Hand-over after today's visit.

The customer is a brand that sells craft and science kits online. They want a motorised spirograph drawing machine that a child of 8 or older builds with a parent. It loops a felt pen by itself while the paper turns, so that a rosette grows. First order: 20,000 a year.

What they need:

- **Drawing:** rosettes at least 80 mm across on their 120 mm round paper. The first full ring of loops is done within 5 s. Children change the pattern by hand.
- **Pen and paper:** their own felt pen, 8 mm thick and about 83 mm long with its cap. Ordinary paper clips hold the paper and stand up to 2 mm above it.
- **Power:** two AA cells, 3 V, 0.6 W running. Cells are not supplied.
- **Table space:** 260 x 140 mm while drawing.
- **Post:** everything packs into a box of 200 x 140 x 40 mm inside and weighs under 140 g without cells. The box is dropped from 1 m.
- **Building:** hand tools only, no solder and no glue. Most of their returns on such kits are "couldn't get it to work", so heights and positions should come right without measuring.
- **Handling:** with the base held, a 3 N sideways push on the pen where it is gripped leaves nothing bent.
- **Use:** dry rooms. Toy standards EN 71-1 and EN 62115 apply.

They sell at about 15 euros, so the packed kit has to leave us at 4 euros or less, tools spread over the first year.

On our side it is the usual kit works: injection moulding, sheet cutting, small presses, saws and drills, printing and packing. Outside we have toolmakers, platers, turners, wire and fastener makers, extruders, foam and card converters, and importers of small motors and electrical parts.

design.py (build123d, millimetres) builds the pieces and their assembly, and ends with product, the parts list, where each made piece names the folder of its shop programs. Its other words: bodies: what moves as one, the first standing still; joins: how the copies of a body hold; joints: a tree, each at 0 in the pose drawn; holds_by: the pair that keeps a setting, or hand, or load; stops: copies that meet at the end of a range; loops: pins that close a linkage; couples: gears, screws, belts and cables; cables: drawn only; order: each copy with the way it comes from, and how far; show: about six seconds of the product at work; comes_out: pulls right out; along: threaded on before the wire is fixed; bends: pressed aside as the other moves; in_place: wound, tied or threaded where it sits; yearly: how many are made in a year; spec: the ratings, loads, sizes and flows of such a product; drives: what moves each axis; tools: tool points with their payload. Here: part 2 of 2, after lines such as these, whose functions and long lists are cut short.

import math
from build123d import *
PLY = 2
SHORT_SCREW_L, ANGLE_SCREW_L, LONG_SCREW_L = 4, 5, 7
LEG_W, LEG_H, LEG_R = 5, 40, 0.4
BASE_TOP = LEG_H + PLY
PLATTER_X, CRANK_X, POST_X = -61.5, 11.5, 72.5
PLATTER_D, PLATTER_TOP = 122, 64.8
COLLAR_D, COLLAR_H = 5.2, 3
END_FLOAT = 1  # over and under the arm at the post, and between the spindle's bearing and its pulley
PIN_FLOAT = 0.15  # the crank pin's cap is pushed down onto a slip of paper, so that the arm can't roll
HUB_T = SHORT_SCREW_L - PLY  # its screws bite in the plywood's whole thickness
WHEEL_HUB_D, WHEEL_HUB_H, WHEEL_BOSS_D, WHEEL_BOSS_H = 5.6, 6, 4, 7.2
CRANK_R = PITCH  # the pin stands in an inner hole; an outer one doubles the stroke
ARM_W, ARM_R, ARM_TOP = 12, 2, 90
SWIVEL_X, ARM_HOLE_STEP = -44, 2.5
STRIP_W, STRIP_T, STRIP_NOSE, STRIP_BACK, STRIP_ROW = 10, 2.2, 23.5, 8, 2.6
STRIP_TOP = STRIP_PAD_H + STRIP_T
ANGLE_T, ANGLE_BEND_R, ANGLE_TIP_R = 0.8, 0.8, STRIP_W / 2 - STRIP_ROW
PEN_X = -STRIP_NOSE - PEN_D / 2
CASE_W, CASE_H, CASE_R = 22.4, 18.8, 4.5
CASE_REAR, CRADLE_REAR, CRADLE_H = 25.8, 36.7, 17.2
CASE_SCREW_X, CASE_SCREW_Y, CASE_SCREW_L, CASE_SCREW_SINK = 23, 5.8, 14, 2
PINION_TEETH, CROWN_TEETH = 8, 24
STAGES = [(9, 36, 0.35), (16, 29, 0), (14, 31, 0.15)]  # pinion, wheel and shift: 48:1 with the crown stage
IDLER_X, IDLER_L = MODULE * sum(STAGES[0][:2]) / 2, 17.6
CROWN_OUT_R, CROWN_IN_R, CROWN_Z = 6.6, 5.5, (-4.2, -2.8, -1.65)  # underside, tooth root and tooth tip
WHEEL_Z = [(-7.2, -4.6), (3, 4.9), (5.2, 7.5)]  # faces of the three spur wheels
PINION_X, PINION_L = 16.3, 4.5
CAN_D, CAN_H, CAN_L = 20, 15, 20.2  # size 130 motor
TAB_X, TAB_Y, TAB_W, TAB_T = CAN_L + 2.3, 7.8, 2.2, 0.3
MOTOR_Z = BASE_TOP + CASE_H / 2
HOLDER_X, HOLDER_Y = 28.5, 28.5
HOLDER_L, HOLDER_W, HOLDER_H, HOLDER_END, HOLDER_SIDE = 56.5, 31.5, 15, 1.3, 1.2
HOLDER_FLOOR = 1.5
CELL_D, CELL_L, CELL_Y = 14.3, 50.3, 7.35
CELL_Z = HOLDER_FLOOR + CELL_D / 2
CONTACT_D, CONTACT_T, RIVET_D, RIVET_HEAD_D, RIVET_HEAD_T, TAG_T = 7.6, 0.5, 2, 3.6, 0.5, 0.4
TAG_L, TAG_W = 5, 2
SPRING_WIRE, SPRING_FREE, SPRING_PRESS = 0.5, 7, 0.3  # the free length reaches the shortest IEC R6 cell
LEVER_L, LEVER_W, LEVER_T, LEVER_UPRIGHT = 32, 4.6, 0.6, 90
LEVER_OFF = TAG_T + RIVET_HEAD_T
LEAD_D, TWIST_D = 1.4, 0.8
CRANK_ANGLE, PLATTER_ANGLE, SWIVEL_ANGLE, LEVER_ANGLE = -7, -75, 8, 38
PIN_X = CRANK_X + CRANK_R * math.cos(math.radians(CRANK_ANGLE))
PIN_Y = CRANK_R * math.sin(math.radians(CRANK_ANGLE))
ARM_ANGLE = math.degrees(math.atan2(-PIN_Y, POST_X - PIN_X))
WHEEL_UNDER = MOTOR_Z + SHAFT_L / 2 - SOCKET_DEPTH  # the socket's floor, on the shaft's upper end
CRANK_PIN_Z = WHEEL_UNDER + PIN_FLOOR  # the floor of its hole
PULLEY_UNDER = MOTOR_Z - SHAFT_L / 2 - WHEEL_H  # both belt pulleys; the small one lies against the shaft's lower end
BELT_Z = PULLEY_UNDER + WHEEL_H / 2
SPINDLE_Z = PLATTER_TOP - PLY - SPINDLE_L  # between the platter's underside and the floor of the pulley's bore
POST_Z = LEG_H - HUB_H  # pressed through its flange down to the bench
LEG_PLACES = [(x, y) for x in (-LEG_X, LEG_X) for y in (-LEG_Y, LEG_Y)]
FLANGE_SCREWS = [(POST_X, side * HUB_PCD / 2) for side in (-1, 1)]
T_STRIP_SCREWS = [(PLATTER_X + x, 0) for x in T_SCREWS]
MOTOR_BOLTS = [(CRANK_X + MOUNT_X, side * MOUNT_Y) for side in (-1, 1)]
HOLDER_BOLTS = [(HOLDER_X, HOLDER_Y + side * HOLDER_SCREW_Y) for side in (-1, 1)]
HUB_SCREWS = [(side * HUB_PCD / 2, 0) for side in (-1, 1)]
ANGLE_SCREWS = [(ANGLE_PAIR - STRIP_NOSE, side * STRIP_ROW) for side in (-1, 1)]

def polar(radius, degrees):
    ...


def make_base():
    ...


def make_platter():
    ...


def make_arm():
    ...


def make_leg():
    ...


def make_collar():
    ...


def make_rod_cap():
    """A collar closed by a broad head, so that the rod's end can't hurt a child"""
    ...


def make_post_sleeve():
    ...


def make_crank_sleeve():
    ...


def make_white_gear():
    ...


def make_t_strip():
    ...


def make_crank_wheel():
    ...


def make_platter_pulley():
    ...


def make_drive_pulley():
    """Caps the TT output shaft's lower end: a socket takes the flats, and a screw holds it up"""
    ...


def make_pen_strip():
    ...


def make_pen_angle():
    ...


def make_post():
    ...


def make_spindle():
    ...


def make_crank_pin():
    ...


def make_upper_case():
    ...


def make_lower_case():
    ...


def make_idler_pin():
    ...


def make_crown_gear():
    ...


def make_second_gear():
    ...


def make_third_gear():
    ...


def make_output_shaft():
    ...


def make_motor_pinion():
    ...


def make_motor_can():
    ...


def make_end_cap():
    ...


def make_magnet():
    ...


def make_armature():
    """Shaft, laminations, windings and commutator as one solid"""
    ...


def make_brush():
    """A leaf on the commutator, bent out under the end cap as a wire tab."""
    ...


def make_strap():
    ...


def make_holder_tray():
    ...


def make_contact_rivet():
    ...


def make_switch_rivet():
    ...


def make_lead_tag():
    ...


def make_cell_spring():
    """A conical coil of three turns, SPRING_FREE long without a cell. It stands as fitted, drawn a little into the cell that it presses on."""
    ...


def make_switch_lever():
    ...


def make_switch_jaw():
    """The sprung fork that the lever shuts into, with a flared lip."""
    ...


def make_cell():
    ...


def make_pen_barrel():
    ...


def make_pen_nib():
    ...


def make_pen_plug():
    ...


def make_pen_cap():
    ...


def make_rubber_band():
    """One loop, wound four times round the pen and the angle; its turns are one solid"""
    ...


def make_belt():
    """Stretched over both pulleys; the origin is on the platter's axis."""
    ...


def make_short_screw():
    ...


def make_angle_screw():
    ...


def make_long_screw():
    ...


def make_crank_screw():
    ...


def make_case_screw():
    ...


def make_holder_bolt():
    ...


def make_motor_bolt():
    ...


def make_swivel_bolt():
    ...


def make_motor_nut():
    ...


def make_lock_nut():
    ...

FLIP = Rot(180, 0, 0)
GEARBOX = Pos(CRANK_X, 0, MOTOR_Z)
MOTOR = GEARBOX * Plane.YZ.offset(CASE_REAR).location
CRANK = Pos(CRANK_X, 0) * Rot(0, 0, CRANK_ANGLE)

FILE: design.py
PLATTER = Pos(PLATTER_X, 0) * Rot(0, 0, PLATTER_ANGLE)
ARM = Pos(PIN_X, PIN_Y, ARM_TOP - PLY) * Rot(0, 0, ARM_ANGLE)
STRIP = ARM * Pos(SWIVEL_X, 0, PLY) * Rot(0, 0, SWIVEL_ANGLE)
PEN = STRIP * Pos(PEN_X, 0, PLATTER_TOP - ARM_TOP)
HOLDER = Pos(HOLDER_X, HOLDER_Y, BASE_TOP)


def end_wall(end, row, out=0):
    """On a cell's axis at the inner face of the front (-1) or rear (1) wall, with Z pointing out of the holder and Y up."""
    return HOLDER * Plane((end * (HOLDER_L / 2 - HOLDER_END + out), row * CELL_Y, CELL_Z), x_dir=(0, end, 0), z_dir=(end, 0, 0)).location


if __name__ == "__main__":
    leg, collar, rod_cap, white_gear = make_leg(), make_collar(), make_rod_cap(), make_white_gear()
    short_screw, angle_screw, long_screw, case_screw = make_short_screw(), make_angle_screw(), make_long_screw(), make_case_screw()
    holder_bolt, lock_nut, crank_screw = make_holder_bolt(), make_lock_nut(), make_crank_screw()
    motor_bolt, motor_nut, magnet, brush = make_motor_bolt(), make_motor_nut(), make_magnet(), make_brush()
    contact_rivet, lead_tag, cell_spring, cell = make_contact_rivet(), make_lead_tag(), make_cell_spring(), make_cell()
    under_arm = ARM_TOP - PLY - COLLAR_H
    assembly = Compound(children=[
        Pos(0, 0, LEG_H) * make_base(),  # Base-1
        *[Pos(x, y) * leg for x, y in LEG_PLACES],  # Leg
        *[Pos(x, y, BASE_TOP) * long_screw for x, y in LEG_PLACES],  # Long screw
        Pos(PLATTER_X, 0, BASE_TOP) * make_t_strip(),  # T-strip-1
        *[Pos(x, y, LEG_H) * FLIP * long_screw for x, y in T_STRIP_SCREWS],  # Long screw
        Pos(POST_X, 0, LEG_H) * FLIP * white_gear,  # White gear-1
        *[Pos(x, y, LEG_H - HUB_T) * FLIP * short_screw for x, y in FLANGE_SCREWS],  # Short screw
        Pos(POST_X, 0, POST_Z) * make_post(),  # Post-1
        *[Pos(POST_X, 0, z) * collar for z in (BASE_TOP, under_arm - END_FLOAT)],  # Collar
        Pos(POST_X, 0, BASE_TOP + COLLAR_H) * make_post_sleeve(),  # Post sleeve-1
        Pos(POST_X, 0, ARM_TOP + END_FLOAT) * rod_cap,  # Rod cap-1
        GEARBOX * make_lower_case(),  # Lower case-1
        GEARBOX * make_upper_case(),  # Upper case-1
        *[GEARBOX * Pos(CASE_SCREW_X, side * CASE_SCREW_Y, CASE_SCREW_SINK - CASE_H / 2) * FLIP * case_screw for side in (-1, 1)],  # Case screw
        GEARBOX * Pos(IDLER_X, 0, -IDLER_L / 2) * make_idler_pin(),  # Idler pin-1
        GEARBOX * Pos(IDLER_X, 0) * make_crown_gear(),  # Crown gear-1
        GEARBOX * make_second_gear(),  # Second gear-1
        GEARBOX * Pos(IDLER_X, 0) * make_third_gear(),  # Third gear-1
        CRANK * Pos(0, 0, MOTOR_Z) * make_output_shaft(),  # Output shaft-1
        MOTOR * make_motor_can(),  # Motor can-1
        MOTOR * make_end_cap(),  # End cap-1
        *[MOTOR * Rot(0, 0, turn) * magnet for turn in (0, 180)],  # Magnet
        *[MOTOR * Pos(0, 0, TAB_X) * Rot(0, turn, 0) * brush for turn in (180, 0)],  # Brush
        MOTOR * make_armature(),  # Armature-1
        MOTOR * Pos(0, 0, PINION_X - CASE_REAR) * make_motor_pinion(),  # Motor pinion-1
        GEARBOX * make_strap(),  # Strap-1
        *[Pos(x, y, BASE_TOP + CASE_H) * motor_bolt for x, y in MOTOR_BOLTS],  # Motor bolt
        *[Pos(x, y, LEG_H) * FLIP * motor_nut for x, y in MOTOR_BOLTS],  # Motor nut
        HOLDER * make_holder_tray(),  # Holder tray-1
        *[end_wall(end, row) * contact_rivet for end, row in ((-1, 1), (-1, -1), (1, 1))],  # Contact rivet
        end_wall(1, -1) * make_switch_rivet(),  # Switch rivet-1
        *[end_wall(-1, row, HOLDER_END) * lead_tag for row in (1, -1)],  # Lead tag
        *[end_wall(row, row, -CONTACT_T) * FLIP * cell_spring for row in (1, -1)],  # Cell spring
        end_wall(1, 1, HOLDER_END) * make_switch_jaw(),  # Switch jaw-1
        end_wall(1, -1, HOLDER_END + LEVER_OFF) * Rot(0, 0, LEVER_ANGLE) * make_switch_lever(),  # Switch lever-1
        *[Pos(x, y, BASE_TOP + HOLDER_FLOOR) * holder_bolt for x, y in HOLDER_BOLTS],  # Holder bolt
        *[Pos(x, y, LEG_H) * FLIP * lock_nut for x, y in HOLDER_BOLTS],  # Lock nut
        *[end_wall(-row, row, -CONTACT_T - CELL_L) * cell for row in (1, -1)],  # Cell
        PLATTER * Pos(0, 0, PLATTER_TOP - PLY) * make_platter(),  # Platter-1
        PLATTER * Pos(0, 0, PLATTER_TOP - PLY) * FLIP * white_gear,  # White gear-2
        *[PLATTER * Pos(x, y, PLATTER_TOP - PLY - HUB_T) * FLIP * short_screw for x, y in HUB_SCREWS],  # Short screw
        PLATTER * Pos(0, 0, SPINDLE_Z) * make_spindle(),  # Spindle-1
        PLATTER * Pos(0, 0, PULLEY_UNDER) * make_platter_pulley(),  # Platter pulley-1
        CRANK * Pos(0, 0, PULLEY_UNDER) * make_drive_pulley(),  # Drive pulley-1
        Pos(PLATTER_X, 0, BELT_Z) * make_belt(),  # Belt-1
        CRANK * Pos(0, 0, WHEEL_UNDER) * make_crank_wheel(),  # Crank wheel-1
        CRANK * Pos(0, 0, WHEEL_UNDER + WHEEL_HUB_H) * crank_screw,  # Crank screw-1
        CRANK * Pos(0, 0, PULLEY_UNDER) * FLIP * crank_screw,  # Crank screw-2
        CRANK * Pos(CRANK_R, 0, CRANK_PIN_Z) * make_crank_pin(),  # Crank pin-1
        CRANK * Pos(CRANK_R, 0, WHEEL_UNDER + WHEEL_BOSS_H) * make_crank_sleeve(),  # Crank sleeve-1
        CRANK * Pos(CRANK_R, 0, under_arm) * collar,  # Collar-3
        CRANK * Pos(CRANK_R, 0, ARM_TOP + PIN_FLOAT) * rod_cap,  # Rod cap-2
        ARM * make_arm(),  # Arm-1
        STRIP * make_pen_strip(),  # Pen strip-1
        ARM * Pos(SWIVEL_X, 0, PLY + STRIP_TOP) * make_swivel_bolt(),  # Swivel bolt-1
        ARM * Pos(SWIVEL_X, 0) * FLIP * lock_nut,  # Lock nut-3
        STRIP * Pos(-STRIP_NOSE, 0, STRIP_TOP) * make_pen_angle(),  # Pen angle-1
        *[STRIP * Pos(x, y, STRIP_TOP + ANGLE_T) * angle_screw for x, y in ANGLE_SCREWS],  # Angle screw
        PEN * make_pen_barrel(),  # Pen barrel-1
        PEN * make_pen_nib(),  # Pen nib-1
        PEN * make_pen_plug(),  # Pen plug-1
        PEN * make_pen_cap(),  # Pen cap-1
        STRIP * Pos(PEN_X, 0, STRIP_TOP) * make_rubber_band(),  # Rubber band-1
    ])

GEAR_MOTOR = "TT gear motor 3 V DC 0.6 W, gearbox 48:1, double shaft"
BATTERY_HOLDER = f"battery holder 2 x AA 3 V with knife switch and leads, minus contacts of {SPRING_FREE} mm free length"
FELT_PEN = "felt pen 8 x 83 with cap"
YELLOW, GEAR_YELLOW, ORANGE, BASSWOOD = "#ffd200 plastic", "#f5d312 plastic", "#ff8214 plastic", "#f6dfba plywood"


def part_of(unit, material, finish, grams, **more):
    return {"bought": unit, "material": material, "finish": finish, "grams": grams, **more}


def tapping(length, grams, head="pan"):
    thread = {"male": True, "d": 2, "pitch": -0.6, "from": [0, 0, 0], "to": [0, 0, -length]}
    return part_of(f"{head}-head tapping screw 2 x {length}, flat end", "steel", "nickel steel", grams, threads=[thread])


def copies(name, *numbers):
    return [f"{name}-{n}" for n in numbers]


def put(names, way, travel):
    return {"put": [names] if isinstance(names, str) else names, "from": way, "travel": travel}


def lead(colour, *points):
    return {"d": LEAD_D, "finish": f"{colour} plastic", "through": [["frame", *point] for point in points]}


def sleeve_end(side):
    """Where a lead's insulation ends, beside the near (-1) or far (1) tab."""
    return [WIRE_TAB_X - 0.5, side * (TAB_Y + 1.8), WIRE_TAB_Z]


def twist(side):
    """The bare end, from there to the tab's hole."""
    ends = sleeve_end(side), [WIRE_TAB_X, side * TAB_Y, WIRE_TAB_Z]
    way = [b - a for a, b in zip(*ends)]
    return {"d": TWIST_D, "finish": "copper", "through": [["frame", end, way] for end in ends]}


ABOVE, BELOW, UPRIGHT = [0, 0, 1], [0, 0, -1], [0, 0, 1]
GEAR_MOTOR_PARTS = ["Lower case-1", "Upper case-1", *copies("Case screw", 1, 2), "Idler pin-1", "Crown gear-1", "Second gear-1", "Third gear-1", "Output shaft-1",
                    "Motor can-1", "End cap-1", *copies("Magnet", 1, 2), *copies("Brush", 1, 2), "Armature-1", "Motor pinion-1", "Strap-1"]
HOLDER_PARTS = ["Holder tray-1", *copies("Contact rivet", 1, 2, 3), "Switch rivet-1", *copies("Lead tag", 1, 2), *copies("Cell spring", 1, 2), "Switch jaw-1", "Switch lever-1"]
PEN_PARTS = ["Pen barrel-1", "Pen nib-1", "Pen plug-1", "Pen cap-1"]
TAG_X, TAG_Z = HOLDER_X - HOLDER_L / 2 - TAG_T, BASE_TOP + CELL_Z - TAG_L + 1
WIRE_TAB_X, WIRE_TAB_Z = CRANK_X + CASE_REAR + TAB_X, MOTOR_Z - CAN_H / 2 - TAB_T / 2
ON_BASE, ON_CASE = BASE_TOP + LEAD_D / 2 + 0.2, BASE_TOP + CASE_H + LEAD_D / 2 + 0.3
PEN_OUT = 50  # lifts the pen clear of its band
SWIVEL_RANGE = [-155, 141]  # until the pen meets the crank wheel

product = {
    "name": "DIY motorised spirograph drawing machine",
    "yearly": 20000,
    "pieces": {
        "Base": {"folder": "base", "material": "plywood", "finish": BASSWOOD},
        "Platter": {"folder": "platter", "material": "plywood", "finish": BASSWOOD},
        "Arm": {"folder": "arm", "material": "plywood", "finish": BASSWOOD},
        "Leg": {"folder": "leg", "material": "ABS", "finish": "white plastic"},
        "Collar": {"folder": "collar", "material": "LDPE", "finish": ORANGE},
        "Rod cap": {"folder": "rod_cap", "material": "LDPE", "finish": ORANGE},
        "Post sleeve": {"folder": "post_sleeve", "material": "ABS", "finish": "white plastic"},
        "Crank sleeve": {"folder": "crank_sleeve", "material": "ABS", "finish": "white plastic"},
        "White gear": {"folder": "white_gear", "material": "acetal (POM)", "finish": "white plastic"},
        "T-strip": {"folder": "t_strip", "material": "ABS", "finish": "#ffb81c plastic"},
        "Crank wheel": {"folder": "crank_wheel", "material": "ABS", "finish": YELLOW},
        "Platter pulley": {"folder": "platter_pulley", "material": "ABS", "finish": YELLOW},
        "Drive pulley": {"folder": "drive_pulley", "material": "HDPE", "finish": ORANGE},
        "Pen strip": {"folder": "pen_strip", "material": "ABS", "finish": YELLOW},
        "Pen angle": {"folder": "pen_angle", "material": "steel DC01", "finish": "nickel steel"},
        "Post": {"folder": "post", "material": "bolt steel 23MnB4", "finish": "nickel steel"},
        "Spindle": {"folder": "spindle", "material": "bolt steel 23MnB4", "finish": "nickel steel"},
        "Crank pin": {"folder": "crank_pin", "material": "bolt steel 23MnB4", "finish": "nickel steel"},
        "Lower case": part_of(GEAR_MOTOR, "ABS", GEAR_YELLOW, 3.2),
        "Upper case": part_of(GEAR_MOTOR, "ABS", GEAR_YELLOW, 3.2),
        "Case screw": part_of(GEAR_MOTOR, "steel", "zinc steel", 0.4),
        "Idler pin": part_of(GEAR_MOTOR, "steel", "steel", 0.4),
        "Crown gear": part_of(GEAR_MOTOR, "acetal (POM)", "white plastic", 0.4),
        "Second gear": part_of(GEAR_MOTOR, "acetal (POM)", "white plastic", 1.1),
        "Third gear": part_of(GEAR_MOTOR, "acetal (POM)", "white plastic", 0.6),
        "Output shaft": part_of(GEAR_MOTOR, "acetal (POM)", "white plastic", 1.6),
        "Motor can": part_of(GEAR_MOTOR, "steel", "zinc steel", 5.3),
        "End cap": part_of(GEAR_MOTOR, "PA6", "black plastic", 0.8),
        "Magnet": part_of(GEAR_MOTOR, "ferrite", "dark grey paint", 2.3),
        "Brush": part_of(GEAR_MOTOR, "phosphor bronze", "brass", 0.1),
        "Armature": part_of(GEAR_MOTOR, "steel", "copper", 6.3),
        "Motor pinion": part_of(GEAR_MOTOR, "acetal (POM)", "white plastic", 0.1),
        "Strap": part_of(GEAR_MOTOR, "PVC", "clear", 0.4),
        "Holder tray": part_of(BATTERY_HOLDER, "PP", "black plastic", 5.6),
        "Contact rivet": part_of(BATTERY_HOLDER, "brass", "brass", 0.3),
        "Switch rivet": part_of(BATTERY_HOLDER, "brass", "brass", 0.3),
        "Lead tag": part_of(BATTERY_HOLDER, "brass", "brass", 0.05),
        "Cell spring": part_of(BATTERY_HOLDER, "spring steel", "nickel steel", 0.08, flexible=True),
        "Switch jaw": part_of(BATTERY_HOLDER, "phosphor bronze", "nickel steel", 0.2, flexible=True),
        "Switch lever": part_of(BATTERY_HOLDER, "steel", "nickel steel", 0.7),
        "Cell": {"bought": "CELL AA", "finish": "#eef0fa paint", "grams": 15},  # zinc-carbon
        "Pen barrel": part_of(FELT_PEN, "PP", "#12a9e8 plastic", 1.9),
        "Pen nib": part_of(FELT_PEN, "felt", "#0a5fb4 plastic", 0.1),
        "Pen plug": part_of(FELT_PEN, "PP", "white plastic", 0.3),
        "Pen cap": part_of(FELT_PEN, "PP", "#e8eaf0 plastic", 0.5),
        "Rubber band": part_of("rubber band 40 x 2.2", "rubber NR", "#d19a1a rubber", 0.5),
        "Belt": part_of("round rubber belt 60 x 1.5", "rubber NBR", "black rubber", 0.4),
        "Short screw": tapping(SHORT_SCREW_L, 0.17),
        "Angle screw": tapping(ANGLE_SCREW_L, 0.19),
        "Long screw": tapping(LONG_SCREW_L, 0.22, "low"),
        "Crank screw": {"bought": "TAPPING 2x12", "finish": "nickel steel"},
        "Holder bolt": {"bought": "ISO10642 M2x6", "finish": "nickel steel"},
        "Motor bolt": {"bought": "ISO7045 M2.5x25", "finish": "nickel steel"},
        "Motor nut": {"bought": "ISO10511 M2.5", "finish": "nickel steel"},
        "Swivel bolt": {"bought": "ISO7045 M2x10", "finish": "nickel steel"},
        "Lock nut": {"bought": "ISO10511 M2", "finish": "nickel steel"},
    },
    "bodies": {
        "frame": ["Base-1"],
        "crank": ["Output shaft-1", "Crank wheel-1", *copies("Crank screw", 1, 2), "Crank pin-1", "Crank sleeve-1", "Collar-3", "Rod cap-2", "Drive pulley-1"],
        "arm": ["Arm-1", "Swivel bolt-1", "Lock nut-3"],
        "pen holder": ["Pen strip-1", "Pen angle-1", *copies("Angle screw", 1, 2), "Rubber band-1"],
        "pen": PEN_PARTS,
        "platter": ["Platter-1", "White gear-2", *copies("Short screw", 3, 4), "Spindle-1", "Platter pulley-1"],
        "third gear": ["Third gear-1"],
        "second gear": ["Second gear-1"],
        "crown gear": ["Crown gear-1"],
        "rotor": ["Armature-1", "Motor pinion-1"],
        "switch lever": ["Switch lever-1"],
    },
    # The collars and rod caps are push fits, slid along their rods by hand. They are listed as fixed. Each sleeve is loose on its rod, under a collar
    # The crank pin also fits the wheel's outer holes, and the swivel bolt each hole at the arm's tip. One setting of each is listed
    "joins": [
        *[["Post-1", other, "press"] for other in ("White gear-1", *copies("Collar", 1, 2), "Rod cap-1")],
        *[["Spindle-1", other, "press"] for other in ("White gear-2", "Platter pulley-1")],
        *[["Crank pin-1", other, "press"] for other in ("Crank wheel-1", "Collar-3", "Rod cap-2")],
        ["Rubber band-1", "Pen angle-1", "tie"],
        *[["Holder tray-1", other, "snap"] for other in copies("Cell", 1, 2)],
    ],
    "joints": [
        {"name": "crank", "type": "hinge", "on": "frame", "moves": "crank", "at": [CRANK_X, 0, MOTOR_Z], "axis": UPRIGHT},
        # The close hole, the collar and the cap on the crank pin keep the arm's roll under 2 degrees.
        # Its tail floats at the post, so the pen rises and falls 1 mm with the platter; only its turn is listed
        {"name": "arm", "type": "hinge", "on": "crank", "moves": "arm", "at": [PIN_X, PIN_Y, ARM_TOP - PLY / 2], "axis": UPRIGHT},
        {"name": "platter", "type": "hinge", "on": "frame", "moves": "platter", "at": [PLATTER_X, 0, BASE_TOP], "axis": UPRIGHT},
        {"name": "pen swivel", "type": "hinge", "on": "arm", "moves": "pen holder", "at": list(STRIP.position), "axis": UPRIGHT, "range": SWIVEL_RANGE, "holds_by": ["Pen strip-1", "Arm-1"]},
        {"name": "pen height", "type": "slide", "on": "pen holder", "moves": "pen", "at": list((STRIP * Pos(PEN_X, 0, STRIP_TOP)).position), "axis": UPRIGHT,
         "range": [0, PEN_OUT], "comes_out": True, "holds_by": ["Rubber band-1", "Pen barrel-1"]},
        {"name": "third gear", "type": "hinge", "on": "frame", "moves": "third gear", "at": [CRANK_X + IDLER_X, 0, MOTOR_Z + WHEEL_Z[1][1]], "axis": UPRIGHT},
        # The second gear runs loose on the output shaft; its turn is counted from the case
        {"name": "second gear", "type": "hinge", "on": "frame", "moves": "second gear", "at": [CRANK_X, 0, MOTOR_Z], "axis": UPRIGHT},
        {"name": "crown gear", "type": "hinge", "on": "frame", "moves": "crown gear", "at": [CRANK_X + IDLER_X, 0, MOTOR_Z + CROWN_Z[0]], "axis": UPRIGHT},
        {"name": "rotor", "type": "hinge", "on": "frame", "moves": "rotor", "at": list(MOTOR.position), "axis": [1, 0, 0]},
        {"name": "switch", "type": "hinge", "on": "frame", "moves": "switch lever", "at": list(end_wall(1, -1, HOLDER_END + LEVER_OFF).position), "axis": [1, 0, 0],
         "range": [-LEVER_ANGLE, LEVER_UPRIGHT - LEVER_ANGLE], "holds_by": ["Switch rivet-1", "Switch lever-1"]},
    ],
    "stops": [
        {"joint": "switch", "at": -LEVER_ANGLE, "between": ["Switch lever-1", "Switch jaw-1"]},
        {"joint": "switch", "at": LEVER_UPRIGHT - LEVER_ANGLE, "between": ["Switch lever-1", "Holder tray-1"]},
    ],
    "bends": [["Switch jaw-1", "Switch lever-1"]],
    "loops": [{"between": ["arm", "frame"], "at": [POST_X, 0, ARM_TOP - PLY / 2], "axis": UPRIGHT, "type": "slot", "along": [*polar(1, ARM_ANGLE), 0]}],
    "couples": [
        {"follows": "platter", "drive": "crank", "between": ["Platter pulley-1", "Drive pulley-1"], "belt": "Belt-1"},
        {"follows": "third gear", "drive": "crank", "ratio": -STAGES[2][1] / STAGES[2][0], "between": ["Third gear-1", "Output shaft-1"]},
        {"follows": "second gear", "drive": "third gear", "ratio": -STAGES[1][1] / STAGES[1][0], "between": ["Second gear-1", "Third gear-1"]},
        {"follows": "crown gear", "drive": "second gear", "ratio": -STAGES[0][1] / STAGES[0][0], "between": ["Crown gear-1", "Second gear-1"]},
        {"follows": "rotor", "drive": "crown gear", "ratio": CROWN_TEETH / PINION_TEETH, "between": ["Motor pinion-1", "Crown gear-1"]},
    ],
    "drives": [{"joint": "crank", "by": ["Motor can-1", "Armature-1"], "rated": 0.015, "peak": 0.04, "speed": 600}],
    "tools": [{"on": "Pen barrel-1", "at": list(PEN.position), "payload_kg": 0.004}],
    # Supply: one rail, 3 V from two primary AA cells in series; 0.2 A running, 1 A stalled. There is no fuse, board, sensor, brake or fan.
    # Motor: the red lead runs from the far cell's plus tag to the near brush, the black lead from the near cell's minus tag to the far brush (26 AWG, 2 A).
    # Stop: the knife switch joins the two cells at the holder's rear wall, and so cuts the only drive.
    # The leads come riveted to the holder, and the kit is built without solder. Their bare ends are twisted four turns through the motor's tabs
    # while the motor is still in the hand, tabs up, and are cut short of the can. Each twist is one strand
    "cables": [
        lead("red", ([TAG_X, HOLDER_Y + CELL_Y, TAG_Z], [-1, 0, 0]), ([-12, 24, 44], [-0.2, -1, -0.1]), ([-11, -4, ON_BASE], [0.2, -1, 0]), ([3.5, -21.5, ON_BASE], [1, -0.55, 0]),
             ([24.5, -24, ON_BASE], [1, 0.25, 0]), ([39.5, -18.5, ON_BASE], [1, 0.45, 0]), (sleeve_end(-1), [1, 0.6, 0])),
        lead("black", ([TAG_X, HOLDER_Y - CELL_Y, TAG_Z], [-1, 0, 0]), ([-8, 12, 48], [0, -1, 0.1]), ([-7, -6, 52], [0.3, -1, 0.2]), ([4, -12.4, 57], [1, -0.1, 0.45]),
             ([16, -10.5, ON_CASE], [1, 0.6, 0.1]), ([19, 2, ON_CASE], [0.1, 1, 0]), ([30, 13, ON_CASE], [1, 0, 0]), ([44, 11.5, 59.5], [1, -0.05, -0.4]),
             ([53, 11.4, 52], [0.7, 0, -1]), (sleeve_end(1), [0.5, -0.5, -0.7])),
        *[twist(side) for side in (-1, 1)],
    ],
    "order": [
        {"put": ["Base-1"]},
        {"group": "post", "steps": [{"put": ["White gear-1"]}, put("Post-1", ABOVE, 10)]},
        put("@post", BELOW, 60),
        put(copies("Short screw", 1, 2), BELOW, 10),
        put("Collar-1", ABOVE, 55),
        put(copies("Leg", 1, 2, 3, 4), BELOW, 10),
        put(copies("Long screw", 1, 2, 3, 4), ABOVE, 10),
        put("T-strip-1", ABOVE, 10),  # its spigot locates it
        put(copies("Long screw", 5, 6), BELOW, 15),
        put(HOLDER_PARTS, ABOVE, 30),
        put(copies("Holder bolt", 1, 2), ABOVE, 25),
        put(copies("Lock nut", 1, 2), BELOW, 10),
        put(GEAR_MOTOR_PARTS, ABOVE, 65),  # with both leads already on its tabs
        put(copies("Motor bolt", 1, 2), ABOVE, 30),
        put(copies("Motor nut", 1, 2), BELOW, 10),
        {"group": "platter", "steps": [
            {"put": ["Platter-1"]},
            put("White gear-2", BELOW, 10),
            put(copies("Short screw", 3, 4), BELOW, 10),
            put("Spindle-1", BELOW, 10),
        ]},
        put("@platter", ABOVE, 45),
        put("Platter pulley-1", BELOW, 10),  # pressed home with the platter face down on the bench's edge
        put("Drive pulley-1", BELOW, 10),  # the flats carry its torque, not the screw
        put("Crank screw-2", BELOW, 15),
        {"put": ["Belt-1"], "in_place": "wound"},  # an endless ring, stretched over both pulleys from below
        {"group": "crank wheel", "steps": [{"put": ["Crank wheel-1"]}, put("Crank pin-1", ABOVE, 15), put("Crank sleeve-1", ABOVE, 25), put("Collar-3", ABOVE, 15)]},
        put("@crank wheel", ABOVE, 30),
        put("Crank screw-1", ABOVE, 40),
        put("Post sleeve-1", ABOVE, 55),
        put("Collar-2", ABOVE, 15),
        {"group": "arm", "steps": [
            {"put": ["Pen strip-1"]},
            put("Pen angle-1", ABOVE, 10),
            put(copies("Angle screw", 1, 2), ABOVE, 25),
            put("Arm-1", BELOW, 20),
            put("Swivel bolt-1", ABOVE, 25),
            put("Lock nut-3", BELOW, 15),
        ]},
        put("@arm", ABOVE, 25),
        put(copies("Rod cap", 1, 2), ABOVE, 10),
        put(PEN_PARTS, ABOVE, 55),
        {"put": ["Rubber band-1"], "in_place": "wound"},
        {"put": ["Cell-2"], "path": [[0, 0, 8.5], [0, CELL_Y, 0], [0, 0, 45]]},  # past the crank wheel's rim
        put("Cell-1", ABOVE, 25),
    ],
    "show": [
        {"move": {"pen height": 5, "pen swivel": 60}, "seconds": 0.8},
        {"move": {"pen height": 0}, "seconds": 0.4},
        {"move": {"switch": -LEVER_ANGLE}, "seconds": 0.4},
        {"move": {"crank": 2160}, "seconds": 3.8, "steady": True},
        {"move": {"switch": 0}, "seconds": 0.5},
    ],
    "spec": {"size": [220, 125, None], "grams": 121, "volts": 3, "watts": 0.6},
}
